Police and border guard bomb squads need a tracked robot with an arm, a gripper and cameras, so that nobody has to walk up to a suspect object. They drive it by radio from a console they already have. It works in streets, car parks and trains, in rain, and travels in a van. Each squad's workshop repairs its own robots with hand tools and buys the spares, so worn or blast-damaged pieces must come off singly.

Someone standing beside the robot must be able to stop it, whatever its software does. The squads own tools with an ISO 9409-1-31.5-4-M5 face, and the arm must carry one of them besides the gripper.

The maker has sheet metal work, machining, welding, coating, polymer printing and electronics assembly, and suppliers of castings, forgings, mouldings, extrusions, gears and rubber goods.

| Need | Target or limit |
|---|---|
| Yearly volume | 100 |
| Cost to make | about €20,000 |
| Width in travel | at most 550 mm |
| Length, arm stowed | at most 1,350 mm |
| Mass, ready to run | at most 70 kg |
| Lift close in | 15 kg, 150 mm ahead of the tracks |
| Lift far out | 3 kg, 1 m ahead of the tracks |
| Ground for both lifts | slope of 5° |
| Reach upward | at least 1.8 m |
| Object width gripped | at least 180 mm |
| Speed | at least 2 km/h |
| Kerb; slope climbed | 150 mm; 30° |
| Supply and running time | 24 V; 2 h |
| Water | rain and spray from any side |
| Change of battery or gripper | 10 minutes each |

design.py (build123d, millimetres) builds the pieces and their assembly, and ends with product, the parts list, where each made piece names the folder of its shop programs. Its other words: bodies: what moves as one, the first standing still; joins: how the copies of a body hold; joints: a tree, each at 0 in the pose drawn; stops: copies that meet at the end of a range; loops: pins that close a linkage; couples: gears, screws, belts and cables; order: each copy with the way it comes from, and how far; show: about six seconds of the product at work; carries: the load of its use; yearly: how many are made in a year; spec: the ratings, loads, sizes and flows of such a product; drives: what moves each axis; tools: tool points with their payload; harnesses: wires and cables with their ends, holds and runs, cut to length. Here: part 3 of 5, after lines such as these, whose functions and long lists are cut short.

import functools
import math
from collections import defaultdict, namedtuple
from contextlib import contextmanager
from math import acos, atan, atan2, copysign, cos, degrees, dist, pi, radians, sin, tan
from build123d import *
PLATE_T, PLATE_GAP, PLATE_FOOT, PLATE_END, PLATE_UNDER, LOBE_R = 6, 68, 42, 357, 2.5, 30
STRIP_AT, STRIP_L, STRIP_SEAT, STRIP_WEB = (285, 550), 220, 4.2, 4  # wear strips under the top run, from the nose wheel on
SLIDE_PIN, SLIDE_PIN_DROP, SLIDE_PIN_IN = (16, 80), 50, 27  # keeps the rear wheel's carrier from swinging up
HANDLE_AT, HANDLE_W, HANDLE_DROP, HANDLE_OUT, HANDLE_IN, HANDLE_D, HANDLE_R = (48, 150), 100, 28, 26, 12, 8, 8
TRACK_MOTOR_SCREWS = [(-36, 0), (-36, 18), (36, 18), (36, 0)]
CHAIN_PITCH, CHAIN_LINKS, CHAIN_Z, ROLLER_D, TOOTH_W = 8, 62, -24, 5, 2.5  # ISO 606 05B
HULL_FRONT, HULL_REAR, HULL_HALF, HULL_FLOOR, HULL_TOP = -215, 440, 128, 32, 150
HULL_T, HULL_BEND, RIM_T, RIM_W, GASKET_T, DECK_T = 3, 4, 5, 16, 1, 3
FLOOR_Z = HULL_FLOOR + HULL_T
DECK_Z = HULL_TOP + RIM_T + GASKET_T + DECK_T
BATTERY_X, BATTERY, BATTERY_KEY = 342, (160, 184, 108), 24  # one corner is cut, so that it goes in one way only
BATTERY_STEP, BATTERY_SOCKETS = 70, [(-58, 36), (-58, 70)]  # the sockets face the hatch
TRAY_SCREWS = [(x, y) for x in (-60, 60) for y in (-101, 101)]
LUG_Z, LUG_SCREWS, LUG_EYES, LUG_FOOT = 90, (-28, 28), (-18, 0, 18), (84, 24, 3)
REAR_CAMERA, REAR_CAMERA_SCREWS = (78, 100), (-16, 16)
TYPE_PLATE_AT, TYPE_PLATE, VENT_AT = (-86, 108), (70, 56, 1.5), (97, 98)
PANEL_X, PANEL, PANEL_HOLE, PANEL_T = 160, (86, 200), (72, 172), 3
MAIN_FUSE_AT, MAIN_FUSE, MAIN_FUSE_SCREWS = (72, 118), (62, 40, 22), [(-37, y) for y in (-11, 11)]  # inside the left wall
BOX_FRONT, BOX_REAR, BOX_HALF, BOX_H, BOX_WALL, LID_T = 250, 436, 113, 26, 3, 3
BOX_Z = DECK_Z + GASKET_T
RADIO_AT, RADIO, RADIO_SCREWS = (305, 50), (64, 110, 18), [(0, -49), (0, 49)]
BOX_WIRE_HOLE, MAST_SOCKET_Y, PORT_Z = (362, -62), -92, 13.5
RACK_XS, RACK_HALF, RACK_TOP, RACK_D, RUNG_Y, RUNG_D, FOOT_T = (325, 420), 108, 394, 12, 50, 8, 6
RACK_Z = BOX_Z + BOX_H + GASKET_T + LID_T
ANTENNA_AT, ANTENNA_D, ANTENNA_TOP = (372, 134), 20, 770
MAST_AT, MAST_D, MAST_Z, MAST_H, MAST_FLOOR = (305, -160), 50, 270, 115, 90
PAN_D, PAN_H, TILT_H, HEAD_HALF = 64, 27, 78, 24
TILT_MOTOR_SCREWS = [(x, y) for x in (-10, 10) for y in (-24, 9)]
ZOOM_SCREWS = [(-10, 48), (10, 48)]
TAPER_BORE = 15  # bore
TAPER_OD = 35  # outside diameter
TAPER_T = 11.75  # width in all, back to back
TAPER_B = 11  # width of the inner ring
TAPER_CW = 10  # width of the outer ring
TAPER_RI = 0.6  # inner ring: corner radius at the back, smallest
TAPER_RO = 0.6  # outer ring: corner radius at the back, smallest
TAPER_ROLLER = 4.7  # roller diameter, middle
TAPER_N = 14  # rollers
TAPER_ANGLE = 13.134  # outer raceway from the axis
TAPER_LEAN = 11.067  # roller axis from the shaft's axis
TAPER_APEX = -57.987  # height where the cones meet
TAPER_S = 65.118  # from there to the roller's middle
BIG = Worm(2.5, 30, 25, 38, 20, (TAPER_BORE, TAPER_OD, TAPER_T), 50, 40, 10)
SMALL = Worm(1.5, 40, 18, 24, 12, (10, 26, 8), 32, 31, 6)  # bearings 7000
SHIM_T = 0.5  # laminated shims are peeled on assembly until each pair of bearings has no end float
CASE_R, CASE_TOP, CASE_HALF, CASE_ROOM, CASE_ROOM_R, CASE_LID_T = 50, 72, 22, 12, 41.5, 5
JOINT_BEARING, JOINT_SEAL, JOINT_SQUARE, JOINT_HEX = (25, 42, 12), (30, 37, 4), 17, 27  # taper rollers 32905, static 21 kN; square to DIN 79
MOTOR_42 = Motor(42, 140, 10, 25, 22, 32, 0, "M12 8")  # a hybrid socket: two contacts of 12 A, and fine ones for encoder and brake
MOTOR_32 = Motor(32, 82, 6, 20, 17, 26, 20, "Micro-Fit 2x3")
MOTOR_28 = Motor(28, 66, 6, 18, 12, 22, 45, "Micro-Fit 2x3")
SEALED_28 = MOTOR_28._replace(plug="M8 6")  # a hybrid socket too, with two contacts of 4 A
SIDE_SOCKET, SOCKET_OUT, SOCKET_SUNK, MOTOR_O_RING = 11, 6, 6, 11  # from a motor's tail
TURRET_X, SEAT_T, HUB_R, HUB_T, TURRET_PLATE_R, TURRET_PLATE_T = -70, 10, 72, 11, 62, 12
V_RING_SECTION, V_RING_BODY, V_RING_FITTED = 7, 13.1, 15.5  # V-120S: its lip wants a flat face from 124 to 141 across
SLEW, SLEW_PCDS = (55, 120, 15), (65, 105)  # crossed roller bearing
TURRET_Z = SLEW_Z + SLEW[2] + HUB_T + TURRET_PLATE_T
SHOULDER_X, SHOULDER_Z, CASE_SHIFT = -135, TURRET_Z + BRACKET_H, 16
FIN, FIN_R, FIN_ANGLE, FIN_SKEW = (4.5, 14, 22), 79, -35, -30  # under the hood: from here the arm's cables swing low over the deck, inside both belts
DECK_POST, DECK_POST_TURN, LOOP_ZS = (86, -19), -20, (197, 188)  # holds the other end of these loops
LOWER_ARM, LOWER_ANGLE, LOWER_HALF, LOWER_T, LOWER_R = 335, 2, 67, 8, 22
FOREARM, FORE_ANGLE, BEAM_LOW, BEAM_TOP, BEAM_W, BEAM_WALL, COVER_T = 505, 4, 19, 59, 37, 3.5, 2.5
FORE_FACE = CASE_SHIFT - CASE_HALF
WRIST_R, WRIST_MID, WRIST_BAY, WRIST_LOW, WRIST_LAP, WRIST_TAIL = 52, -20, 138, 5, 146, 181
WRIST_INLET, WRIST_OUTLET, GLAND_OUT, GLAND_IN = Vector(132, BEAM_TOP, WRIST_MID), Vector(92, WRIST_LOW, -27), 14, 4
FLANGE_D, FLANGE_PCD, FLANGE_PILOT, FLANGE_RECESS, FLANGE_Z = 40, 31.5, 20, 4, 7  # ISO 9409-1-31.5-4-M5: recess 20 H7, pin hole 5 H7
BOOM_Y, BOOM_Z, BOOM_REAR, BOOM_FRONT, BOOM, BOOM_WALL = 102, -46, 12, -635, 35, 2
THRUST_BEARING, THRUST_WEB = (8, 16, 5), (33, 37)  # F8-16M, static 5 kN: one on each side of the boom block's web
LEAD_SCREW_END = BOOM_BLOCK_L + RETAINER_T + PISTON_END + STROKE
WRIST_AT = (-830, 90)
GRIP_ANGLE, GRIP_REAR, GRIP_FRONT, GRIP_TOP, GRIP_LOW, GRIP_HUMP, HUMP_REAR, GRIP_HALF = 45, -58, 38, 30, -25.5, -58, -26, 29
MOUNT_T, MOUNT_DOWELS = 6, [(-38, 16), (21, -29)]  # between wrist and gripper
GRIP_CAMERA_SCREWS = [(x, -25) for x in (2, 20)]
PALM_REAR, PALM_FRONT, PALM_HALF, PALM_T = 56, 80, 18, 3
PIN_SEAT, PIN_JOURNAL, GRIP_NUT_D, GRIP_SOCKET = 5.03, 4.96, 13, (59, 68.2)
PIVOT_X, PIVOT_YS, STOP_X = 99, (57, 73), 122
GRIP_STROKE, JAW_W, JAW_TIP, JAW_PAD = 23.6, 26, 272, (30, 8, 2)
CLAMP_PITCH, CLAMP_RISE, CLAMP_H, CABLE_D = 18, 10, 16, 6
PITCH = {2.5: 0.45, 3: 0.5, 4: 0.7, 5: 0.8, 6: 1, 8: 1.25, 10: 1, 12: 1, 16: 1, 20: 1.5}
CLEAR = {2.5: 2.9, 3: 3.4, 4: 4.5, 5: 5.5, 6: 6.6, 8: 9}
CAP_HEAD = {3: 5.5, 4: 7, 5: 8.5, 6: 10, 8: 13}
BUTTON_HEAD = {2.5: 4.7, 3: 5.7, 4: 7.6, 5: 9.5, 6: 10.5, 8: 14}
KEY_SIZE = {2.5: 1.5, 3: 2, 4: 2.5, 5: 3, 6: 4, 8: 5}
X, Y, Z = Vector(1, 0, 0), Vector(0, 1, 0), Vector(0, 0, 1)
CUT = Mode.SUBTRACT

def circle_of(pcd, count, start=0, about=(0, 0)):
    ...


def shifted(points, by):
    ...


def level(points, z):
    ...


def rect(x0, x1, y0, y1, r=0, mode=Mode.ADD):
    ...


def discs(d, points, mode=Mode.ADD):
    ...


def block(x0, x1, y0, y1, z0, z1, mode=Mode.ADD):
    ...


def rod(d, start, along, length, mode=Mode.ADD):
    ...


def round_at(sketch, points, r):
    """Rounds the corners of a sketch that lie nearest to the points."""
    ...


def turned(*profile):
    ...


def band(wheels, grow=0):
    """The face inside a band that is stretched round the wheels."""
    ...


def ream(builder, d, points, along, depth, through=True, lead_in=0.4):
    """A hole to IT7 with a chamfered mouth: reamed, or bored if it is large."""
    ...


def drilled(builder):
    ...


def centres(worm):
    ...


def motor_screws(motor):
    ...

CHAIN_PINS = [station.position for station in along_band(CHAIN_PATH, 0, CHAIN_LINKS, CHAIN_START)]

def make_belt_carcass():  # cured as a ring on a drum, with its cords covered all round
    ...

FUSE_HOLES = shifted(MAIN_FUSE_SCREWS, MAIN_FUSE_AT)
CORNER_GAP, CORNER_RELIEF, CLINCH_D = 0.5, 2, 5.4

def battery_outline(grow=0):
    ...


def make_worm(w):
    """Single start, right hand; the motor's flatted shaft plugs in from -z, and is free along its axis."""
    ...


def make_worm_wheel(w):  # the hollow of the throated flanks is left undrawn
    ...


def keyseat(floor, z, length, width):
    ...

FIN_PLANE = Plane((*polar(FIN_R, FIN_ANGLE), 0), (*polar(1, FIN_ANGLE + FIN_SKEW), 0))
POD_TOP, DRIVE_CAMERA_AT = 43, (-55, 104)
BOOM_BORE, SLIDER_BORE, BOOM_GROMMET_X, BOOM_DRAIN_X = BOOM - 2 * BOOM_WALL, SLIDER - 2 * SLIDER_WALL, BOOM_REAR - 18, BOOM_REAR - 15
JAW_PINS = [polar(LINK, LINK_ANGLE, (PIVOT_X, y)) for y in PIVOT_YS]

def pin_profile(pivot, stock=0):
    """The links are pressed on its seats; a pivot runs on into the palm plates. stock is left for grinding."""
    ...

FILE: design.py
def make_pivot_pin():
    return make_round(*pin_profile(True))


def make_link_pin():
    return make_round(*pin_profile(False))


def make_stop_post():  # its shoulders are shut in between the palm plates
    half = [(4, PALM_HALF - 0.05, 0.3), (PIN_JOURNAL / 2, PALM_HALF - 0.05), (PIN_JOURNAL / 2, PALM_HALF + PALM_T + 0.5, 0.4), (0, PALM_HALF + PALM_T + 0.5)]
    return make_round(*[(c[0], -c[1], *c[2:]) for c in half[::-1]], *half)


def make_jaw():
    (x, inner), (_, outer) = JAW_PINS
    with BuildPart() as p:
        with BuildSketch() as outline:
            Polygon((x - 7, inner - 5), (JAW_TIP - 36, JAW_PAD[2]), (JAW_TIP, JAW_PAD[2]), (JAW_TIP, 11), (JAW_TIP - 32, 14), (x + 12, inner + 4), (x + 5, outer + 7), (x - 7, outer + 7), align=None)
            round_at(outline, [(JAW_TIP - 32, 14), (x + 12, inner + 4)], 12)
            round_at(outline, [(x - 7, inner - 5), (x + 5, outer + 7), (x - 7, outer + 7), (JAW_TIP, 11)], 5)
        extrude(amount=JAW_W / 2, both=True)
        with BuildSketch(Plane.XZ):
            with Locations((JAW_TIP, 0)):
                SlotOverall(2 * JAW_PAD[0], JAW_W - 2 * JAW_PAD[1])
        extrude(amount=-20, mode=CUT)
        ream(p, 6, level(JAW_PINS, JAW_W / 2), -Z, JAW_W)
    return drilled(p)


def make_jaw_pad():
    with BuildPart() as p:
        with BuildSketch():
            RectangleRounded(*JAW_PAD[:2], 1)
        extrude(amount=JAW_PAD[2])
    return p.part


# ---------------------------------------------------------------- bought parts


def make_screw(standard, m, length):
    r, tip = m / 2, 0.12 * m
    head = {
        "ISO4762": lambda: [(r, 0), (CAP_HEAD[m] / 2, 0), (CAP_HEAD[m] / 2, m, 0.1 * m), (0, m)],
        "ISO7380": lambda: [(r, 0), (BUTTON_HEAD[m] / 2, 0), (BUTTON_HEAD[m] / 2, 0.09 * m), (0.68 * m, 0.38 * m), (0.39 * m, 0.55 * m), (0, 0.55 * m)],
        "ISO10642": lambda: [(r, -0.62 * m), (1.12 * m, 0), (0, 0)],
        "ISO4026": lambda: [(r, 0), (0, 0)],
    }[standard]()
    with BuildPart() as p:
        turned((0, -length), (r, -length, tip), *head)
        with BuildSketch(Plane.XY.offset(head[-1][1])):
            RegularPolygon({"ISO4762": KEY_SIZE.get(m + 1, 5), "ISO4026": r}.get(standard, KEY_SIZE[m]) / 2, 6, major_radius=False)
        extrude(amount=-0.45 * m, mode=CUT)
    return p.part


def make_hexagon(flats, height, bore=0, shank=(0, 0)):
    with BuildPart() as p:
        with BuildSketch():
            RegularPolygon(flats / 2, 6, major_radius=False)
        extrude(amount=height)
        if bore:
            Hole(bore / 2)
        else:
            rod(shank[0], (0, 0, 0), -Z, shank[1])
    return p.part


def make_round(*profile):
    with BuildPart() as p:
        turned(*profile)
    return p.part


def make_inner_ring(bore, outside, width):
    """With the row of balls as a ridge."""
    r, step = bore / 2, (outside - bore) / 6
    return make_round((r, 0), (r + step, 0), (r + step, 0.3 * width), (r + 2 * step, width / 2), (r + step, 0.7 * width), (r + step, width), (r, width))


def make_outer_ring(bore, outside, width, flange=0):
    """With its two seals."""
    r, step = outside / 2, (outside - bore) / 6
    lip = r - 2 * step + 0.05
    rim = [(r + flange, 0), (r + flange, flange), (r, flange)] if flange else [(r, 0, 0.3)]
    return make_round(*rim, (r, width, 0.3), (r - step, width), (r - step, width - 0.4), (lip, width - 0.4), (lip, 0.7 * width), (lip + step, width / 2), (lip, 0.3 * width),
                      (lip, 0.4), (r - step, 0.4), (r - step, 0))


def make_taper_outer_ring():
    slope = math.tan(math.radians(TAPER_ANGLE))
    with BuildPart() as ring:
        Cylinder(TAPER_OD / 2, TAPER_CW, align=(Align.CENTER, Align.CENTER, Align.MIN))
        fillet(ring.edges().filter_by(GeomType.CIRCLE).sort_by(Axis.Z)[0], TAPER_RO)
        Cone(0.04 - TAPER_APEX * slope, 0.04 + (TAPER_CW - TAPER_APEX) * slope, TAPER_CW, align=(Align.CENTER, Align.CENTER, Align.MIN), mode=Mode.SUBTRACT)
    return ring.part

def make_taper_inner_ring():
    half = math.radians(TAPER_ANGLE - TAPER_LEAN)  # the roller's own taper
    slope = math.tan(math.radians(TAPER_LEAN) - half)
    long = 0.68 * TAPER_B
    low, high = TAPER_T - 0.87 * TAPER_B, TAPER_T - 0.19 * TAPER_B  # the raceway lies between two ribs
    r_low, r_high = (low - TAPER_APEX) * slope + 0.05, (high - TAPER_APEX) * slope + 0.05
    cage = (TAPER_BORE + TAPER_OD) / 4 + 0.2 * TAPER_ROLLER
    flare = 0.41 * TAPER_B * math.tan(math.radians(TAPER_LEAN))
    with BuildPart() as ring:
        with Locations((0, 0, (low + high) / 2)):
            Cone(cage - flare, cage + flare, 0.82 * TAPER_B)
            Cone(cage - flare - 0.12 * TAPER_ROLLER, cage + flare - 0.12 * TAPER_ROLLER, 0.82 * TAPER_B, mode=Mode.SUBTRACT)
        with Locations(*[Rot(0, 0, 360 * k / TAPER_N) * Pos(0, 0, TAPER_APEX) * Rot(0, TAPER_LEAN, 0) * Pos(0, 0, TAPER_S) for k in range(TAPER_N)]):
            Cone((TAPER_S - long / 2) * math.tan(half), (TAPER_S + long / 2) * math.tan(half), long)
        with BuildSketch(Plane.XZ):
            Polygon((TAPER_BORE / 2, TAPER_T - TAPER_B), (r_low + 0.12 * TAPER_ROLLER, TAPER_T - TAPER_B), (r_low + 0.12 * TAPER_ROLLER, low), (r_low, low), (r_high, high),
                    (r_high + 0.35 * TAPER_ROLLER, high), (r_high + 0.35 * TAPER_ROLLER, TAPER_T), (TAPER_BORE / 2, TAPER_T), align=None)
        revolve(axis=Axis.Z)
        fillet(ring.edges().filter_by(GeomType.CIRCLE).group_by(Axis.Z)[-1].sort_by(SortBy.RADIUS)[0], TAPER_RI)
    return ring.part


def make_slew_outer_ring():
    with BuildPart() as p:
        turned((42.75, 0), (SLEW[1] / 2, 0, 0.7), (SLEW[1] / 2, SLEW[2], 0.7), (42.75, SLEW[2]), (42.75, 11.7), (46.95, 7.5), (42.75, 3.3))
        with Locations(*level(circle_of(SLEW_PCDS[1], 8), SLEW[2])):
            CounterBoreHole(2.75, 4.75, 5.4)
    return p.part


def make_slew_inner_ring():
    with BuildPart() as p:
        turned((SLEW[0] / 2, 0, 0.7), (42.25, 0), (42.25, 3.3), (42.6, 3.3), (46.8, 7.5), (42.6, 11.7), (42.25, 11.7), (42.25, SLEW[2]), (SLEW[0] / 2, SLEW[2], 0.7))
        with Locations(*circle_of(SLEW_PCDS[0], 8)):
            Hole(2.5)
    return p.part


def make_key(length, width, height):
    with BuildPart() as p:
        with BuildSketch():
            SlotOverall(length - 0.2, width - 0.02)
        extrude(amount=height)
    return p.part


def make_circlip(groove, back, lug, thick):
    r = groove / 2
    with BuildPart() as p:
        with BuildSketch():
            discs(groove + 1.6 * back, [(0, 0.2 * back)])
            rect(-6, 6, -r - lug, 0)
            Circle(r + lug, mode=Mode.INTERSECT)
            Circle(r, mode=CUT)
            rect(-1.8, 1.8, -groove, 0, mode=CUT)
        extrude(amount=thick)
    return p.part


def make_chain():
    links = [band([(a.X, a.Y, 3.4), (b.X, b.Y, 3.4)]) for a, b in zip(CHAIN_PINS, CHAIN_PINS[1:] + CHAIN_PINS[:1])]
    with BuildPart() as p:
        with BuildSketch():
            discs(ROLLER_D, CHAIN_PINS)
        extrude(amount=1.6, both=True)
        for first, z in ((0, 1.6), (1, 2.4)):
            with BuildSketch(Plane.XY.offset(z), Plane.XY.offset(-z - 0.8)):
                add(links[first::2])
            extrude(amount=0.8)
    return p.part


def motor_socket(motor):
    """The middle of the socket's mouth, and the way its plug comes out."""
    if motor is MOTOR_42:
        return Vector(0, motor.d / 2 + SOCKET_OUT, SIDE_SOCKET - motor.length), Y
    return Vector(0, 0, (-SOCKET_OUT if motor is SEALED_28 else SOCKET_SUNK) - motor.length), -Z


def make_gear_motor(motor):
    """Planetary gearbox, motor and encoder cap behind z = 0, with a keyed socket."""
    r, tail, (mouth, out) = motor.d / 2, -motor.length, motor_socket(motor)
    cap = [(r - 0.5, tail, 1), (r - 0.5, 0.78 * tail), (r - 0.1, 0.78 * tail)]
    if motor is SEALED_28:
        low, high = (tail + MOTOR_O_RING + half for half in (-1.4, 1.4))
        cap = [(r - 0.1, tail, 1), (r - 0.1, low), (r - 1.4, low), (r - 1.4, high), (r - 0.1, high)]
    with BuildPart() as p:
        turned((0, tail), *cap, (r - 0.1, 0.45 * tail), (r - 1, 0.45 * tail), (r - 1, 0.42 * tail), (r, 0.42 * tail),
               (r, 0, 0.4), (motor.boss / 2, 0), (motor.boss / 2, 2, 0.3), (motor.shaft / 2 + 0.05, 2), (motor.shaft / 2 + 0.05, -8), (0, -8))
        for point in motor_screws(motor):
            rod(3, point, -Z, 7, CUT)
        if motor is MOTOR_42:
            rod(12, mouth, -out, r)
            rod(9, mouth, -out, 9, CUT)
        elif motor is SEALED_28:
            rod(8, mouth, -out, SOCKET_OUT)
            rod(6, mouth, -out, 7, CUT)
        else:
            rod(motor.d - 5, mouth, out, SOCKET_SUNK, CUT)
            block(-5.1, 5.1, -3.6, 3.6, mouth.Z, mouth.Z + 6.1, CUT)
    return p.part


def make_motor_shaft(motor):
    r = motor.shaft / 2 - 0.01
    with BuildPart() as p:
        turned((0, -8), (r, -8), (r, motor.reach, 0.4), (0, motor.reach))
        block(0.4 * motor.shaft, r, -r, r, 3, motor.reach, CUT)
    return p.part


def make_track_motor(s):
    """Angle gearbox, motor, brake and encoder; the shaft points to s * z."""
    with BuildPart() as p:
        with BuildSketch():
            rect(-30, 30, -64, 26, 10)
        extrude(amount=-s * 62)
        with BuildSketch():
            rect(-42, 42, -24, 26, 5)
            discs(CLEAR[5], TRACK_MOTOR_SCREWS, CUT)
        extrude(amount=-s * 8.5)
        rod(40, (0, 0, 0), s * Z, 3)
        rod(12.1, (0, 0, s * 3), -s * Z, 23, CUT)
        for d, start, length in ((50, 30, 8), (58, 38, 112), (54, 150, 28), (46, 178, 14)):
            rod(d, (start, -36, -s * 35), X, length)
        block(182, 192, -41, -31, -s * 35 - 11.5, -s * 35 + 11.5, CUT)
    return p.part


def make_track_motor_shaft():
    with BuildPart() as p:
        turned((0, -20), (5.99, -20), (5.99, 29, 0.5), (0, 29))
        keyseat(3.5, 19, 14, 4)
    return p.part


def make_tilt_motor():
    with BuildPart() as p:
        with BuildSketch():
            rect(-16, 16, -31, 15, 6)
        extrude(amount=16, both=True)
        rod(24, (0, -31, 0), -Y, 28)
        block(-7.1, 7.1, -59, -54.4, -2.4, 2.4, CUT)
        Hole(3.05)
        for point in level(TILT_MOTOR_SCREWS, -16):
            rod(3, point, Z, 7, CUT)
    return p.part


def make_tilt_shaft():
    end = HEAD_HALF + 9
    with BuildPart() as p:
        turned((0, -end), (2.99, -end, 0.4), (2.99, end, 0.4), (0, end))
        for s in (-1, 1):
            block(-3, 3, -3, -2.4, s * (HEAD_HALF + 0.5), s * end, CUT)
    return p.part


def make_zoom_camera():
    """About the tilt axis."""
    with BuildPart() as p:
        with BuildSketch(Plane.ZY.offset(-42)):
            rect(-25, 25, 28, 74, 5)
        extrude(amount=112)
        fillet(p.edges().group_by(Axis.X)[-1], 3)
        block(-78, -70, 71, 74, -20, 20)  # sun shade
        rod(36, (-70, 50, 0), -X, 5)
        rod(30, (-75, 50, 0), X, 3, CUT)
        with BuildSketch(Plane((42, 50, 0), z_dir=X)):
            RegularPolygon(7, 6, major_radius=False)  # gland
        extrude(amount=5)
        for s in (-1, 1):
            for point in level(ZOOM_SCREWS, s * 25):
                rod(4, point, -s * Z, 8, CUT)
        rod(6, (-12, 74, 0), -Y, 8, CUT)
    return p.part


def make_lamp():
    """Shines along z; its stud points to -x."""
    with BuildPart() as p:
        turned((0, -40), (5, -40), (5, -35), (16, -35, 4), (16, 22), (18, 24), (18, 42, 1), (15, 42), (15, 39), (0, 39))
        with BuildSketch(Plane.XY.offset(-35)):
            RegularPolygon(6, 6, major_radius=False)  # gland
        extrude(amount=-3.5)
        rod(14, (0, 0, 0), -X, 19)
        rod(6, (-19, 0, 0), -X, 6)
    return p.part


def make_drive_camera():
    with BuildPart() as p:
        with BuildSketch():
            RectangleRounded(56, 40, 5)
        extrude(amount=20)
        with BuildSketch(Plane.XY.offset(20)):
            rect(-38, 28, -22, 22, 5)  # sun shade
        extrude(amount=2)
        rod(14, (-28, 0, 10), X, 2, CUT)
        rod(8, (28, 0, 10), X, 4)
        for x in (-15, 15):
            rod(4, (x, 0, 0), Z, 8, CUT)
    return p.part


def make_rear_camera():
    with BuildPart() as p:
        with BuildSketch():
            RectangleRounded(48, 40, 3)
        extrude(amount=9)
        rod(26, (0, 0, 9), -Z, 3, CUT)
        rod(12, (0, 0, 6), Z, 2)
        block(-2.4, 2.4, -4.1, 4.1, 0, 4.6, CUT)
        for x in REAR_CAMERA_SCREWS:
            rod(3, (x, 0, 0), Z, 7, CUT)
    return p.part


def make_gripper_camera():
    """On the gripper's hump."""
    with BuildPart() as p:
        block(-4, 26, -3, 0, -GRIP_HALF, 20)
        with BuildSketch(Plane.XY.offset(-16)):
            rect(0, 46, -40, -2, 3)
        extrude(amount=42)
        rod(20, (46, -22, 5), X, 3)
        rod(15, (49, -22, 5), -X, 2, CUT)
        rod(8, (0, -22, 5), -X, 3)
        for x, z in GRIP_CAMERA_SCREWS:
            rod(CLEAR[3], (x, 0, z), -Y, 3, CUT)
    return p.part


def make_battery():
    top, (power, charge) = BATTERY[2], BATTERY_SOCKETS
    with BuildPart() as p:
        extrude(battery_outline(), top)
        fillet(p.edges().group_by(Axis.Z)[-1], 3)
        block(-BATTERY[0] / 2, -38, 10, BATTERY[1] / 2, BATTERY_STEP, top, CUT)
        with BuildSketch(Plane.XY.offset(top)):
            rect(-34, 46, -55, 55, 8)
        extrude(amount=-34, mode=CUT)
        with BuildSketch(Plane.XZ):
            rect(-3, 15, top - 8, top, 3)  # the handle bridges the finger well
        extrude(amount=55, both=True)
        with BuildSketch(Plane.XY.offset(BATTERY_STEP)):
            with Locations(power):
                Rectangle(10.4, 21.4)  # XT90
            with Locations(charge):
                Rectangle(5.6, 10.6)  # XT30
        extrude(amount=-10.2, mode=CUT)
        for y in (-5.5, 5.5):
            rod(4.5, (power[0], power[1] + y, BATTERY_STEP - 1), -Z, 10)
    return p.part


def make_radio():
    with BuildPart() as p:
        with BuildSketch():
            RectangleRounded(*RADIO[:2], 3)
        extrude(amount=RADIO[2])
        with Locations(*level(RADIO_SCREWS, RADIO[2])):
            CounterBoreHole(CLEAR[3] / 2, 3.5, RADIO[2] - 3)
        rod(6.3, (-18, RADIO[1] / 2, PORT_Z - BOX_WALL), Y, 14)  # SMA socket
        block(-7.1, 7.1, -RADIO[1] / 2, 4.6 - RADIO[1] / 2, 7.6, 12.4, CUT)
    return p.part


def make_panel_part(thread, below, *above):
    """A part whose thread passes a panel at z = 0, with its outline above the panel."""
    return make_round((0, -below), (thread / 2 - 0.8, -below), (thread / 2 - 0.8, -6), (thread / 2, -6), (thread / 2, 0), *above)


def make_main_fuse():
    """Its cover is screwed down by a tab; the body unclips toward +x, with the fuse and both leads."""
    length, width, thick = MAIN_FUSE
    with BuildPart() as p:
        with BuildSketch(Plane.YZ):
            rect(-width / 2, width / 2, 0, thick, 5)
        extrude(amount=-length / 2)
        with BuildSketch(Plane.YZ):
            rect(2 - width / 2, width / 2 - 2, 2, thick - 2, 5)
        extrude(amount=length / 2)
        with BuildSketch():
            rect(MAIN_FUSE_SCREWS[0][0] - 5, 0, -15, 15, 2)
            discs(CLEAR[3], MAIN_FUSE_SCREWS, CUT)
        extrude(amount=3)
    return p.part


def make_switch_key():
    with BuildPart() as p:
        turned((0, 0), (7, 0), (7, 16), (0, 16))
        with BuildSketch(Plane.XY.offset(10)):
            SlotOverall(54, 14)
        extrude(amount=12)
        fillet(p.edges().group_by(Axis.Z)[-1], 3)
    return p.part


def make_arm_plug():
    """Angled; the cable leaves along +x."""
    with BuildPart() as p:
        turned((11.5, 0), (14, 0, 1), (14, 18, 1), (12, 18), (12, 44, 4), (0, 44), (0, 10), (11.5, 10))
        rod(21, (0, 0, 32), X, 26)
        rod(15, (26, 0, 32), X, 10)
    return p.part


def make_clamping_lever(stud):
    with BuildPart() as p:
        turned((0, -stud), (3, -stud, 0.6), (3, 0), (6, 0), (6, 6), (8, 6), (8, 24, 2), (0, 24))
        with BuildSketch(Plane.XZ) as grip:
            Polygon((0, 12), (58, 24), (58, 31), (0, 23), align=None)
            fillet(grip.vertices().group_by(Axis.X)[-1], 3)
        extrude(amount=5.5, both=True)
    return p.part


def make_wing_screw():
    with BuildPart() as p:
        turned((0, -47), (2.5, -47, 0.6), (2.5, 0), (5, 0), (5, 12, 1), (0, 12))
        with BuildSketch(Plane.XZ):
            rect(-14, 14, 6, 17, 4)
        extrude(amount=2.5, both=True)
    return p.part


def make_cable_clamp(*bores):
    """The cables run along x."""
    with BuildPart() as p:
        with BuildSketch(Plane.YZ) as section:
            rect(-15.5, 15.5, 0, CLAMP_H)
            fillet(section.vertices().group_by(Axis.Y)[-1], 5)
            for s, bore in zip((-1, 1), bores):
                discs(bore, [(s * CLAMP_PITCH / 2, CLAMP_RISE)], CUT)
        extrude(amount=5, both=True)
        with Locations((0, 0, CLAMP_H)):
            CounterBoreHole(CLEAR[4] / 2, 3.8, 2)
    return p.part


def make_grommet(hole, bore, wall):
    r, inside = hole / 2, bore / 2
    return make_round((inside, 1.5), (r + 1.5, 1.5, 0.7), (r + 1.5, 0), (r, 0), (r, -wall), (r + 0.6, -wall), (r, -wall - 1.2), (inside, -wall - 1.2))


def make_gland(bore):
    with BuildPart() as p:
        turned((0, -GLAND_IN), (5, -GLAND_IN, 0.6), (5, 5), (5.8, 5), (5.8, GLAND_OUT, 2.2), (0, GLAND_OUT))
        with BuildSketch(Plane.XY, Plane.XY.offset(5)):
            RegularPolygon(6, 6, major_radius=False)
        extrude(amount=3.5)
        Hole(bore / 2)
    return p.part


def make_blanking_plug(hole, head, height):
    return make_round((0, -3), (hole / 2, -3, 0.4), (hole / 2, 0), (head / 2, 0), (head / 2, height, 0.8), (0, height))


def make_wear_strip():
    """Its legs grip the edge of a side plate."""
    with BuildPart() as p:
        with BuildSketch() as side:
            rect(-STRIP_L / 2, STRIP_L / 2, -4.5, STRIP_WEB)
            chamfer(side.vertices().group_by(Axis.Y)[-1], 2.5)
        extrude(amount=PLATE_T / 2 + 1, both=True)
        block(-STRIP_L, STRIP_L, -5, 0, 0.02 - PLATE_T / 2, PLATE_T / 2 - 0.02, CUT)
    return p.part


def make_shaft_seal(bore, outside, width):
    r, rim = bore / 2, outside / 2
    return make_round((rim, 0), (rim, width), (r + 0.5, width), (r - 0.1, 0.3 * width), (r + 0.2 * (rim - r), 0.15 * width), (r + 0.45 * (rim - r), 0.7 * width),
                      (r + 0.7 * (rim - r), 0.7 * width), (r + 0.7 * (rim - r), 0))


def make_v_ring():
    """Stretched on the bearing's outer ring, with its lip bent to the fitted height."""
    r, rim, lip = SLEW[1] / 2 - 1.2, SLEW[1] / 2 + V_RING_SECTION, V_RING_FITTED + 0.6
    return make_round((r, 0), (rim - 3, 0), (rim, V_RING_BODY - 5.5), (rim, V_RING_BODY - 3), (rim - 4.5, V_RING_BODY - 2), (rim, lip - 0.8), (rim - 0.6, lip), (rim - 1.6, lip),
                      (SLEW[1] / 2, V_RING_BODY), (r, V_RING_BODY - 3))


def make_o_ring(bore, cord):
    with BuildPart() as p:
        Torus((bore + cord) / 2, cord / 2)
    return p.part


def make_boom_plug():
    with BuildPart() as p:
        with BuildSketch():
            RectangleRounded(BOOM, BOOM, 3)
        extrude(amount=3)
        with BuildSketch():
            RectangleRounded(BOOM_BORE, BOOM_BORE, 2)
            RectangleRounded(BOOM_BORE - 4, BOOM_BORE - 4, 1, mode=CUT)
        extrude(amount=-12)
    return p.part


def make_slip_ring():
    """With an M8 socket on its fixed side."""
    with BuildPart() as p:
        turned((0, -2), (3, -2), (3, -9), (4, -9), (4, -3), (13.5, -3), (13.5, 0), (6.2, 0), (6.2, 16), (2.55, 16), (2.55, 14), (4.05, 14), (4.05, 4), (0, 4))
        with Locations(*circle_of(20, 3)):
            Hole(CLEAR[3] / 2)
    return p.part


def make_lead_screw():
    shoulder = THRUST_WEB[1] + THRUST_BEARING[2]
    with BuildPart() as p:
        turned((0, 20), (4, 20, 0.6), (4, shoulder), (5, shoulder), (5, LEAD_SCREW_END, 1), (0, LEAD_SCREW_END))
        block(3.3, 4, -4, 4, 20, 27, CUT)
        rod(4, (0, 0, LEAD_SCREW_END), -Z, 9, CUT)
    return p.part


# ---------------------------------------------------------------- list of pieces

PIECES, MAKERS = {}, {}
AL, AL_HARD, AL_SHEET, STEEL, STAINLESS, BRONZE, ACETAL = "aluminium 6061-T6", "aluminium 7075-T6", "aluminium 5052-H32", "alloy steel 42CrMo4", "stainless steel 303", "phosphor bronze", "acetal (POM)"
BLACK, ANODISED, BLACK_PLASTIC, YELLOW, BRIGHT = "#26282a paint", "#303234 anodised", "#1e1f21 plastic", "#e6b019 plastic", "stainless steel"


def made(material, finish, *names, **more):
    for name in names:
        folder = name.lower().replace(" ", "_")
        PIECES[name], MAKERS[name] = {"folder": folder, "material": material, "finish": finish, **more}, globals()[f"make_{folder}"]


def bought(name, title, maker, *sizes, **more):
    PIECES[name], MAKERS[name] = {"bought": title, **more}, functools.partial(maker, *sizes)
    return name


def thread(male, d, start, along, length, pitch=None):
    return {"male": male, "d": d, "pitch": pitch or PITCH[d], "from": list(Vector(start)), "to": list(Vector(start) + along * length)}


def panel_part(name, title, finish, grams, d, below, *above, also=()):
    bought(name, title, make_panel_part, d, below, *above, finish=finish, material="brass", grams=grams, threads=[thread(True, d, (0, 0, 0), -Z, 6), *also])


made(AL_SHEET, BLACK, "Hull tub", "Hull rim", "Deck", "Chain cover", "Radio lid", "Lug plate")
made(AL, BLACK, "Outer plate", "Inner plate", "Tension cheek", "Wheel disc", "Nose disc", "Belt guide", "Radio box",
     "Mast tube", "Pan spindle", "Tilt case", "Tilt cover", "Tilt cheek", "Worm case", "Worm lid", "Turret seat",
     "Turret plate", "Shoulder bracket", "Arm brace", "Forearm", "Forearm cover", "Wrist body", "Wrist cover", "Gripper case", "Gripper cover",
     "Gripper cap", "Tension block", "Cross bar", "Tension bar", "Nose spacer", "Nose wheel", "Track pad", "Motor pad", "Mast clamp", "Mast clamp cap",
     "Shaft cap", "Slot cover", "Boom saddle", "Boom cap", "Boom tube", "Palm block")
made(AL, ANODISED, "Slider tube", "Road wheel", "Short collar")
made(AL, "aluminium", "Plug plate", "Lid strip", "Forearm rail", "Type plate", "Long collar", "Worm carrier", "Bearing bridge", "Boom block", "Bearing retainer", "Wiper cap")
made(AL_HARD, "aluminium", "Motor flange", "Wrist motor flange")
made(AL_HARD, BLACK, "Lower arm plate", "Wrist adapter", "Palm plate", "Finger link", "Crank link")
made(AL_HARD, ANODISED, "Turret hub", "Roll barrel", "Crosshead", "Gripper mount")
made(AL_HARD, "#45494c paint", "Jaw")
made("mild steel S235", BLACK, "Rack foot", "Antenna foot", "Rack post", "Rack rail", "Rack rung", "Tow lug")
made(STEEL, "blackened steel", "Sprocket", "Chain pinion", "Arm shaft", "Turret shaft", "Roll pinion")
made(STAINLESS, BRIGHT, "Wrist shaft", "Wheel spacer", "Wrist spacer", "Wrist shim", "Screw coupling", "Roller stud")
made("stainless steel 420", BRIGHT, "Pivot pin", "Link pin", "Stop post")  # bar as sold, quenched and tempered
made("stainless steel 420", BRIGHT, "Grip screw", threads=[thread(True, 8, (0, 0, PALM_FRONT - 1), Z, STOP_X - PALM_FRONT - 4)])
made("stainless steel 304", BRIGHT, "Handle", threads=[thread(True, 8, (s * HANDLE_W / 2, 0, -HANDLE_IN), Z, HANDLE_IN + 6) for s in (-1, 1)])
made(BRONZE, "bronze", "Grip nut", threads=[thread(False, 8, (0, 0, -7), Z, 13.9)])
made(ACETAL, BLACK_PLASTIC, "Chain roller", "Battery tray", "Boom piston", "Screw stop")
made("PA12", BLACK_PLASTIC, "Motor hood", "Camera pod", "Camera clamp", "Gear hood", "Cable post", "Deck post", "Chain guard", "Right chain guard", "Tilt cap")
made(ACETAL, "#d4d4d0 plastic", "Boom pad")
made("rubber NR", "black rubber", "Belt")
made("rubber EPDM", "black rubber", "Deck gasket", "Panel gasket", "Hatch gasket", "Boom wiper", "Gripper gasket", "Tilt gasket", "Jaw pad")
made("foam", "black foam", "Battery pad")
made("foam", "black foam", "Lid gasket", "Forearm gasket", "Wrist gasket")  # closed-cell EPDM sponge
made("FR4", "green", "Main board", "Driver board", "Mast driver board", "Boom driver board")

for size, motor, rating, grams in ((42, MOTOR_42, "5.5 A, 50 rpm, 15 N m, spring brake, sealed", 980), ("42 turret", MOTOR_42, "2.5 A, 80 rpm, 4.5 N m, spring brake, sealed", 860),
                                   (32, MOTOR_32, "3.2 A, 135 rpm, 3.5 N m", 320), (28, SEALED_28, "0.8 A, 17 rpm, 4.5 N m, sealed", 190),
                                   ("28 grip", MOTOR_28, "2.3 A, 130 rpm, 2.6 N m", 190), ("28 boom", SEALED_28, "2 A, 450 rpm, 0.7 N m, sealed", 190)):
    title = f"planetary gear motor {motor.d} mm, 24 V, {rating}, battery-free multi-turn absolute encoder on RS-485"
    bought(f"Gear motor {size}", title, make_gear_motor, motor, finish="black paint", material="steel", grams=grams, threads=[thread(False, 3, c, -Z, 7) for c in motor_screws(motor)])
    bought(f"Gear motor {size} shaft", title, make_motor_shaft, motor, finish="steel", material="steel C45", grams=motor.shaft ** 2 / 5)
for worm, wheel, w, grams in (("Worm", "Worm wheel", BIG, (155, 570)), ("Wrist worm", "Wrist wheel", SMALL, (65, 170))):
    title = (f"worm gear set {w.teeth}:1, module {w.module}, {centres(w):g} mm centres: case-hardened and ground worm with machined ends, "
             "throated aluminium bronze wheel with hexagon bore")
    bought(worm, title, make_worm, w, finish="steel", material="case-hardening steel 16MnCr5", grams=grams[0])
    bought(wheel, title, make_worm_wheel, w, finish="bronze", material="bronze", grams=grams[1])
for name, bore, outside in (("Joint shim", 37, JOINT_BEARING[1]), ("Worm shim", 30, BIG.bearing[1]), ("Wrist worm shim", 21, SMALL.bearing[1])):
    bought(name, f"laminated peel shim {bore} x {outside} x 1, peeled to size", make_round, (bore / 2, 0), (outside / 2 - 0.05, 0), (outside / 2 - 0.05, SHIM_T), (bore / 2, SHIM_T),
           finish="brass", material="brass", grams=1)
for name, sizes, grams in (("Joint seal", JOINT_SEAL, 1.5), ("Tilt seal", (6, 10, 2), 0.2)):
    bought(name, "shaft seal " + " x ".join(map(str, sizes)), make_shaft_seal, *sizes, finish="black rubber", material="rubber NBR", grams=grams)
bought("Sealing cap", "sealing cap 37 x 4", make_round, (0, 2), (16, 2), (16, 0), (JOINT_SEAL[1] / 2, 0), (JOINT_SEAL[1] / 2, JOINT_SEAL[2]), (0, JOINT_SEAL[2]),
       finish="black rubber", material="rubber NBR", grams=5)
bought("Creep ring", "ORING 12.5x1.5", make_o_ring, 12.5, 1.5, finish="black rubber", material="rubber NBR")
bought("Motor O-ring", "ORING 25x2", make_o_ring, 25, 2, finish="black rubber", material="rubber NBR")
bought("Grease plug", "screw plug M8 x 6 with sealing ring", make_round, (0, -6), (4, -6, 0.6), (4, 0), (7, 0), (7, 3, 0.8), (0, 3), finish="blackened steel", material="steel", grams=5,
       threads=[thread(True, 8, (0, 0, 0), -Z, 6)])
bought("Belt carcass", "endless drum-cured rubber flat belt 80 x 5, covered aramid cords, 6 kN at 1% stretch, perforated along its middle", make_belt_carcass,
       finish="black rubber", material="rubber NR", grams=850)
bought("Bearing 30202 outer ring", "taper roller bearing 30202, 15 x 35 x 11.75", make_taper_outer_ring, finish="ground steel", material="bearing steel 100Cr6", grams=16)
bought("Bearing 30202 inner ring", "taper roller bearing 30202, 15 x 35 x 11.75", make_taper_inner_ring,
       finish="ground steel", material="bearing steel 100Cr6 ring and rollers, pressed steel cage", grams=34)
bought("Wear strip", "clip-on wear strip for 6 mm bar, UHMW-PE, 220 long", make_wear_strip, finish=BLACK_PLASTIC, material="HDPE", grams=8.5)
for side, s in (("Left", 1), ("Right", -1)):
    title = f"angle gear motor 24 V, 200 W, 10 A, 15:1, 200 rpm, 8 N m, encoder, spring brake, sealed {side.lower()}-hand shaft"
    bought(f"{side} track motor", title, make_track_motor, s, finish="black paint", material="steel", grams=2150)
    bought(f"{side} track motor shaft", title, make_track_motor_shaft, finish="steel", material="steel C45", grams=42)
TILT_UNIT, SLEW_UNIT = "worm gear motor 24 V 8 rpm, 1.5 N m, 46 x 32, two 6 mm shafts, absolute encoder", "bolted crossed roller bearing 55 x 120 x 15, static 29.5 kN"
SCREW_UNIT, SLIP_UNIT = "lead screw Tr10x2 with bronze nut and machined ends", "sealed capsule slip ring 12.4 mm with M8 hybrid socket, 2 ways of 4 A and 4 of 0.5 A"
SWITCH_UNIT = "sealed battery switch 24 V 50 A with key"
bought("Tilt motor", TILT_UNIT, make_tilt_motor, finish="zinc steel", material="steel", grams=160, threads=[thread(False, 3, c, Z, 7) for c in level(TILT_MOTOR_SCREWS, -16)])
bought("Tilt motor shaft", TILT_UNIT, make_tilt_shaft, finish="steel", material="steel C45", grams=14)
bought("Turret bearing outer ring", SLEW_UNIT, make_slew_outer_ring, finish="blackened steel", material="bearing steel", grams=631)
bought("Turret bearing inner ring", SLEW_UNIT, make_slew_inner_ring, finish="steel", material="bearing steel", grams=369,
       threads=[thread(False, 5, c, Z, SLEW[2]) for c in circle_of(SLEW_PCDS[0], 8)])
bought("Turret seal", "V-ring seal V-120S", make_v_ring, finish="black rubber", material="rubber NBR", grams=36)
bought("Lead screw", SCREW_UNIT, make_lead_screw, finish="steel", material="steel C45", grams=175, threads=[thread(True, 8, (0, 0, 20), Z, 8.5), thread(False, 4, (0, 0, LEAD_SCREW_END), -Z, 9)])
bought("Lead nut", SCREW_UNIT, make_round, (5.05, 0), (8, 0, 0.5), (8, 20, 0.7), (5.05, 20), finish="bronze", material=BRONZE, grams=22, threads=[thread(True, 16, (0, 0, 0), Z, 20)])
bought("Slip ring", SLIP_UNIT, make_slip_ring, finish=BLACK_PLASTIC, material="PA6-GF30", grams=8)
bought("Slip ring rotor", SLIP_UNIT, make_round, (0, 4), (4, 4), (4, 14), (2.5, 14), (2.5, 20), (0, 20), finish="brass", material="brass", grams=2)
bought("Chain", "roller chain 05B-1, simplex, 62 pitches", make_chain, finish="steel", material="steel", grams=90)
bought("Key 4x14", "parallel key DIN 6885 A 4 x 4 x 14", make_key, 14, 4, 4, finish="steel", material="steel C45", grams=1.6)
bought("Circlip 17", "shaft circlip DIN 471 17 x 1, groove 16.2 x 1.1", make_circlip, 16.2, 2.3, 3.8, 1, finish="blackened steel", material="spring steel", grams=0.8)
bought("Circlip 35", "shaft circlip DIN 471 35 x 1.5, groove 33 x 1.6", make_circlip, 33, 3.9, 5.6, 1.5, finish="blackened steel", material="spring steel", grams=4)
bought("Thrust bearing", "thrust ball bearing F8-16M, 8 x 16 x 5", make_round, (4.05, 0), (8, 0), (8, 1.5), (7, 2.5), (8, 3.5), (8, 5), (4.05, 5), finish="steel", material="bearing steel", grams=4)
bought("Thin nut M8", "ISO4035 M8", make_hexagon, 13, 4, 8, finish=BRIGHT)
bought("Tension bolt", "ISO4017 M8x35", make_hexagon, 13, 5.3, 0, (8, 35), finish="blackened steel")
bought("Threaded insert", "INSERT M4x8", make_round, (2, -8), (2.5, -8), (2.5, 0), (2, 0))
for name, d, length in (("Dowel", 8, 24), ("Dowel 8x14", 8, 14), ("Dowel 5x12", 5, 12), ("Dowel 5x8", 5, 8), ("Slide pin", *SLIDE_PIN)):
    bought(name, f"ISO2338 {d}x{length}", make_round, (0, 0), (d / 2, 0, d / 10), (d / 2, length, d / 10), (0, length), finish=BRIGHT)
bought("Guide stud", "headless screw with plain shank ISO 2342 M6 x 16", make_round, (0, -10), (3, -10, 0.6), (3, PLATE_T, 0.6), (0, PLATE_T), finish=BRIGHT, material="stainless steel", grams=3.5,
       threads=[thread(True, 6, (0, 0, 0), -Z, 10)])
bought("Standoff", "brass pillar M3 x 10, tapped through", make_hexagon, 5.5, 10, 3, finish="brass", material="brass", grams=1.8,
       threads=[thread(False, 3, (0, 0, 0), Z, 10)])
bought("Clinch nut", "CLINCH M4", make_round, (2, -0.9), (CLINCH_D / 2, -0.9), (CLINCH_D / 2, 0), (3.95, 0), (3.95, 2), (2, 2))
bought("Lock nut M3", "ISO10511 M3", make_hexagon, 5.5, 4, 3, finish=BRIGHT)
for d, flats, thick in ((16, 19, 2.5), (20, 24, 3)):
    bought(f"Panel nut M{d}", f"thin panel nut M{d}x{PITCH[d]}, hexagon {flats}, {thick} thick, brass", make_hexagon, flats, thick, d, finish="nickel", material="brass", grams=thick,
           threads=[thread(False, d, (0, 0, 0), Z, thick)])
bought("Thrust washer", "bronze thrust washer 6 x 15 x 0.8", make_round, (3, 0), (7.5, 0), (7.5, 0.8), (3, 0.8), finish="bronze", material=BRONZE, grams=1)
bought("Hood knob", "knurled thumb screw M5 x 12, head 16", make_round, (0, -12), (2.5, -12, 0.6), (2.5, 0), (5, 0), (5, 7), (8, 7, 0.5), (8, 16, 1), (0, 16),
       finish=YELLOW, material="steel", grams=6, threads=[thread(True, 5, (0, 0, 0), -Z, 12)])
bought("Battery", "lithium iron phosphate battery pack 24 V 20 Ah, 60 A, with protection board, thermistor and sunk handle", make_battery, finish="#24487a plastic", material="ABS", grams=5000)
bought("Radio", "radio modem with four-channel video encoder, 12 V 8 W", make_radio, finish="aluminium", material="aluminium", grams=180)
bought("Zoom camera", "sealed zoom camera 12 V 4 W, zoom and focus by RS-485", make_zoom_camera, finish=BLACK, material="aluminium", grams=380,
       threads=[thread(False, 4, c, -s * Z, 8) for s in (-1, 1) for c in level(ZOOM_SCREWS, s * 25)] + [thread(False, 6, (-12, 74, 0), -Y, 8)])
bought("Lamp", "sealed LED spot lamp 24 V 3 W with stud", make_lamp, finish=BLACK, material="aluminium", grams=90, threads=[thread(True, 6, (-19, 0, 0), -X, 6)])
bought("Drive camera", "sealed wide-angle camera 12 V 1 W", make_drive_camera, finish=BLACK, material="aluminium", grams=80, threads=[thread(False, 4, (x, 0, 0), Z, 8) for x in (-15, 15)])
bought("Rear camera", "sealed flat camera 12 V 1 W", make_rear_camera, finish="aluminium", material="aluminium", grams=35, threads=[thread(False, 3, (x, 0, 0), Z, 7) for x in REAR_CAMERA_SCREWS])
bought("Gripper camera", "sealed cube camera 12 V 1 W with foot", make_gripper_camera, finish="#5c6166 paint", material="aluminium", grams=95)
bought("Arm camera", "sealed bullet camera 22 mm, 12 V 1 W", make_round, (0, -3), (4, -3), (4, 0), (11, 0, 1), (11, 150, 1), (9, 150), (9, 146), (0, 146),
       finish="#3c4248 paint", material="aluminium", grams=90)
bought("Antenna", "rod antenna 50 ohm, threaded foot", make_round, (8, 0), (12, 0, 1), (12, 18, 1), (ANTENNA_D / 2, 20), (ANTENNA_D / 2, ANTENNA_TOP - RACK_Z - FOOT_T - 4, 2),
       (0, ANTENNA_TOP - RACK_Z - FOOT_T - 4), (0, 11), (8, 11), finish=BLACK_PLASTIC, material="PA6-GF30", grams=180, threads=[thread(False, 16, (0, 0, 0), Z, 11)])
panel_part("Antenna socket", "bulkhead antenna socket 50 ohm to SMA", "nickel", 30, 16, 10, (13, 0), (13, 4), (8, 4), (8, 13), (0, 13), also=[thread(True, 16, (0, 0, 4), Z, 9)])
panel_part("Arm socket", "sealed panel socket M23, 26 pins, 7 A", "nickel", 45, 20, 10, (15, 0), (15, 12, 1), (11.5, 12), (11.5, 21), (0, 21), also=[thread(True, 23, (0, 0, 12), Z, 9, 1)])
panel_part("Main switch", SWITCH_UNIT, "nickel", 90, 20, 18, (23, 0), (23, 10, 2), (12, 10), (12, 24), (0, 24))
bought("Main fuse", "sealed in-line MAXI fuse holder 60 A with 8 mm2 leads and a 40 A fuse", make_main_fuse, finish=BLACK_PLASTIC, material="PA6", grams=50)
panel_part("Fuse holder", "sealed panel fuse holder 16 A with a 12 A fuse 6.3 x 32", BLACK_PLASTIC, 25, 16, 34, (14, 0), (14, 8, 1), (9, 8), (9, 15, 2), (0, 15))
panel_part("Charging socket", "sealed panel socket 2 pins 30 V 10 A with cap", "nickel", 25, 16, 12, (12, 0), (12, 5), (10, 5), (10, 12, 1), (0, 12))
panel_part("Stop button", "sealed latching stop button 16 mm, 1 NC, 24 V 3 A", BLACK_PLASTIC, 20, 16, 22, (10, 0), (10, 5), (7, 5), (7, 8), (12, 8), (12, 18, 3), (0, 18))
panel_part("Mast socket", "sealed panel socket M12, 17 pins", "nickel", 18, 16, 8, (9.5, 0), (9.5, 3), (6, 3), (6, 11), (4.5, 11), (4.5, 2), (0, 2))
bought("Port plug", "hexagon blanking plug M16 with O-ring", make_hexagon, 18, 4, 0, (16, 5), finish="nickel", material="brass", grams=12, threads=[thread(True, 16, (0, 0, 0), -Z, 5)])
panel_part("Deck vent", "membrane vent M16 with splash cap", BLACK_PLASTIC, 15, 16, 7, (11, 0), (11, 5), (8, 5), (8, 9), (10, 9), (10, 18, 2), (0, 18))
bought("Switch key", SWITCH_UNIT, make_switch_key, finish=YELLOW, material="PA6", grams=10)
bought("Arm plug", "angled plug M23, 26 pins, 7 A", make_arm_plug, finish="#33363a paint", material="zinc", grams=110, threads=[thread(False, 23, (0, 0, 0), Z, 10, 1)])
for name, stud in (("Saddle lever", 20), ("Wrist lever", 36)):
    bought(name, f"clamping lever M6 x {stud}", make_clamping_lever, stud, finish=YELLOW, material="steel", grams=40, threads=[thread(True, 6, (0, 0, 0), -Z, stud)])
bought("Wing screw", "wing screw M5 x 47", make_wing_screw, finish="blackened steel", material="steel", grams=14, threads=[thread(True, 5, (0, 0, 0), -Z, 47)])
for name, bore in (("Cable clamp", CABLE_D), ("Turret cable clamp", CABLE_D + 1)):
    bought(name, f"twin cable clamp {bore} and {CABLE_D}, hinged", make_cable_clamp, bore, CABLE_D, finish=BLACK_PLASTIC, material="PP", grams=4)
for name, bore in (("Forearm gland", 3.6), ("Wrist gland", 5.4)):
    bought(name, f"barrier cable gland M10 x 1 with O-ring, IP68, potted between the wires of a {bore} mm bundle", make_gland, bore, finish=BLACK_PLASTIC, material="PA6", grams=3,
           threads=[thread(True, 10, (0, 0, 0), -Z, GLAND_IN)])
bought("Drain plug", "sintered drain and breather plug M5", make_hexagon, 8, 4, 0, (5, 3), finish="blackened steel", material="stainless steel", grams=2, threads=[thread(True, 5, (0, 0, 0), -Z, 3)])
for name, hole, bore, wall in (("Short grommet", 8, 5, BOOM_WALL), ("Port grommet", 10, 5.5, BOX_WALL), ("Box grommet", 30, 24, BOX_WALL), ("Head grommet", 8, 4, 10)):
    bought(name, f"rubber grommet {bore} in {hole}, wall {wall}", make_grommet, hole, bore, wall, finish="black rubber", material="rubber EPDM", grams=hole / 20)
bought("Boom plug", "square tube plug 35 x 2", make_boom_plug, finish=BLACK_PLASTIC, material="LDPE", grams=6)
for name, hole, head, height in (("Hood plug", 10, 14, 3), ("Mast plug", 5, 8, 1.5)):
    bought(name, f"rubber blanking plug {hole}", make_blanking_plug, hole + 0.1, head, height, finish="black rubber", material="rubber EPDM", grams=hole / 15)


# ---------------------------------------------------------------- places, joints and order of assembly

PLACES, BODIES, JOINS, JOINTS, COUPLES, LOOPS, STOPS, DRIVES, ORDER = defaultdict(list), defaultdict(list), [], [], [], [], [], [], []
BENCHES = [ORDER]
SCREW_NAMES = {"ISO4762": "Cap screw", "ISO7380": "Button screw", "ISO10642": "Countersunk screw", "ISO4026": "Set screw"}
CAP, BUTTON, SUNK, SET = SCREW_NAMES
O = (0, 0, 0)


class Frame:
    """Coordinates on a body. Pieces are fitted in the order of the calls."""

    def __init__(self, place, body):
        self.place, self.body = place, body

    def at(self, point=O, z=Z, x=None, turn=0, body=None):
        x = x or (X if abs(z.X) < 0.5 else Y)
        return Frame(self.place * Location(Plane(point, x_dir=x, z_dir=z)) * Rot(0, 0, turn), body or self.body)

    def point(self, *point):
        return [round(v, 3) for v in (self.place * Pos(Vector(*point))).position]

    def way(self, vector):
        return [round(v, 6) for v in (self.place * Pos(Vector(vector))).position - self.place.position]

    def copy(self, name, *where, **how):
        frame = self.at(*where, **how)
        PLACES[name].append(frame.place)
        BODIES[frame.body].append(f"{name}-{len(PLACES[name])}")
        return BODIES[frame.body][-1]

    def put(self, copies, come=Z, travel=60, **more):
        way = {"from": self.way(come), "travel": travel} if BENCHES[-1] and not {"path", "in_place"} & set(more) else {}
        BENCHES[-1].append({"put": copies, **way, **more})
        return copies

    def fit(self, name, point=O, z=Z, come=None, travel=60, **how):
        return self.put([self.copy(name, point, z, **how)], come or z, travel)[0]

    def screws(self, standard, m, length, points, z=Z, finish=BRIGHT, then=(), **more):
        """then: the rest of the way in, for screws inside a housing."""
        more |= {"path": [self.way(z * max(length + 6, 30)), *map(self.way, then)]} if then else {}
        name = f"{SCREW_NAMES[standard]} M{m}x{length}" + " black" * (finish != BRIGHT)
        bought(name, f"{standard} M{m}x{length}", make_screw, standard, m, length, finish=finish)
        return self.put([self.copy(name, point, z) for point in points], z, length + 10, **more)

    def bearing(self, code, sizes, point, z, shaft_body, come=None, travel=60, kind="sealed ball bearing C3", flange=0):
        title, grams = f"{kind} {code}, {' x '.join(map(str, sizes))}", round((sizes[1] ** 2 - sizes[0] ** 2) * sizes[2] / 440, 1)
        makers = functools.partial(make_outer_ring, flange=flange), make_inner_ring
        outer, inner = (bought(f"Bearing {code} {ring} ring", title, maker, *sizes, finish="steel", material="bearing steel", grams=grams) for ring, maker in zip(("outer", "inner"), makers))
        return self.put([self.copy(outer, point, z), self.copy(inner, point, z, body=shaft_body)], come or z, travel)

    def motor(self, size, rotor_body, turn=0, shaft_turn=0, travel=60):
        return self.put([self.copy(f"Gear motor {size}", turn=turn), self.copy(f"Gear motor {size} shaft", turn=shaft_turn, body=rotor_body)], -Z, travel)

    def cable_clamp(self, point, z, x, piece="Cable clamp"):
        frame = self.at(point, z, x)
        frame.clamp = frame.fit(piece, travel=20)
        frame.screws(CAP, 4, 20, [(0, 0, CLAMP_H - 2)])
        return frame

    def joint(self, name, on, moves, axis=Z, point=O, kind="hinge", **more):
        JOINTS.append({"name": name, "type": kind, "on": on, "moves": moves, "at": self.point(point), "axis": self.way(axis), **more})

@contextmanager
def bench(name):
    """What is fitted inside is built aside, as a group."""
    BENCHES.append([])
    yield [f"@{name}"]
    steps = BENCHES.pop()
    BENCHES[-1].append({"group": name, "steps": steps})


def join(how, first, *others):
    JOINS.extend([other, first, how] for other in others)


def seat(shaft, *bearings):
    """Inner rings are pressed on by themselves; outer rings slide into their seats, so that no fitting force passes the balls."""
    join("press", shaft, *[inner for _, inner in bearings])


def drive(joint, motor, rated, peak, speed, **more):
    DRIVES.append({"joint": joint, "by": motor, "rated": rated, "peak": peak, "speed": speed, **more})


HULL = Frame(Location(), "hull")
SIDE = HULL.at(z=-Y)
TURRET = HULL.at((TURRET_X, 0, TURRET_Z), body="turret")
SHOULDER = SIDE.at((SHOULDER_X, SHOULDER_Z, 0), body="turret")
LOWER = SHOULDER.at(turn=LOWER_ANGLE, body="lower arm")
FORE = LOWER.at((LOWER_ARM, 0, FORE_FACE), turn=-LOWER_ANGLE - FORE_ANGLE, body="forearm")
TOOL_WRIST = FORE.at((-FOREARM, 0, 0))
BOOM_AXIS = FORE.at((0, BOOM_Y, BOOM_Z))
WRIST = FORE.at((*WRIST_AT, BOOM_Z - WRIST_MID), body="slider")
GRIPPER = WRIST.at((0, 0, FLANGE_Z + MOUNT_T + GRIP_HALF), turn=GRIP_ANGLE + FORE_ANGLE, body="gripper")
ROLL = GRIPPER.at(z=X)
TURRET_BOX = HULL.at((TURRET_X, 0, DECK_Z - DECK_T - CASE_HALF), -Z, -X)
SHOULDER_BOX = SHOULDER.at((0, 0, CASE_SHIFT), turn=180)
ELBOW_BOX = FORE.at((0, 0, CASE_HALF))
LOOP_POST, LOOP_FIN = HULL.at((*DECK_POST, DECK_Z), turn=DECK_POST_TURN), TURRET.at(FIN_PLANE.origin, turn=FIN_ANGLE + FIN_SKEW)
DRIVE_CAMERA = TURRET.at((*DRIVE_CAMERA_AT, POD_TOP))
MAST = HULL.at((*MAST_AT, MAST_Z))
HEAD = MAST.at((0, 0, MAST_H + PAN_H + TILT_H), -Y, body="pan head")
PANEL_Z = BOX_Z + PANEL_T
DRIVERS = {"Arm": "Driver board", "Mast": "Mast driver board", "Boom": "Boom driver board"}
CLAMPS, FITTED = {}, {}


def fit_hull():
    """What is screwed through the tub or the deck is bedded in flange sealant."""
    tub = HULL.fit("Hull tub")
    join("weld", tub, HULL.fit("Hull rim", (0, 0, HULL_TOP)))  # TIG all round, with the tub's corners; the seams are dressed flush before coating
    HULL.put([HULL.copy("Battery tray", (BATTERY_X, 0, FLOOR_Z))], path=[[0, 0, 15], [-20, 0, 0], [0, 0, 130]])
    HULL.screws(BUTTON, 5, 12, level(shifted(TRAY_SCREWS, (BATTERY_X, 0)), HULL_FLOOR), -Z)
    HULL.fit("Lug plate", (HULL_REAR, 0, LUG_Z), X, x=Z)
    SIDE.fit("Tow lug", (HULL_REAR + LUG_FOOT[2], LUG_Z, 0), come=X)
    HULL.screws(BUTTON, 6, 16, [(HULL_REAR - HULL_T, 0, LUG_Z + z) for z in LUG_SCREWS], -X, then=[(-60, 0, 120)])
    join("glue", tub, HULL.fit("Type plate", (HULL_REAR, *TYPE_PLATE_AT), X))
    SIDE.put([SIDE.copy("Main fuse", (*MAIN_FUSE_AT, HULL_HALF - HULL_T), -Z)], path=[[0, 20, 0], [0, 0, 70]])  # reached through the plug plate's opening
    SIDE.screws(BUTTON, 3, 12, level(FUSE_HOLES, HULL_HALF))
    SIDE.put([SIDE.copy("Lock nut M3", c, -Z) for c in level(FUSE_HOLES, HULL_HALF - HULL_T - 3)], path=[[0, 30, 0], [0, 0, 70]])
    camera = HULL.at((HULL_REAR, *REAR_CAMERA), X, Z)
    camera.fit("Rear camera")
    camera.screws(BUTTON, 3, 8, [(x, 0, -HULL_T) for x in REAR_CAMERA_SCREWS], -Z, then=[(120, 0, -60)])
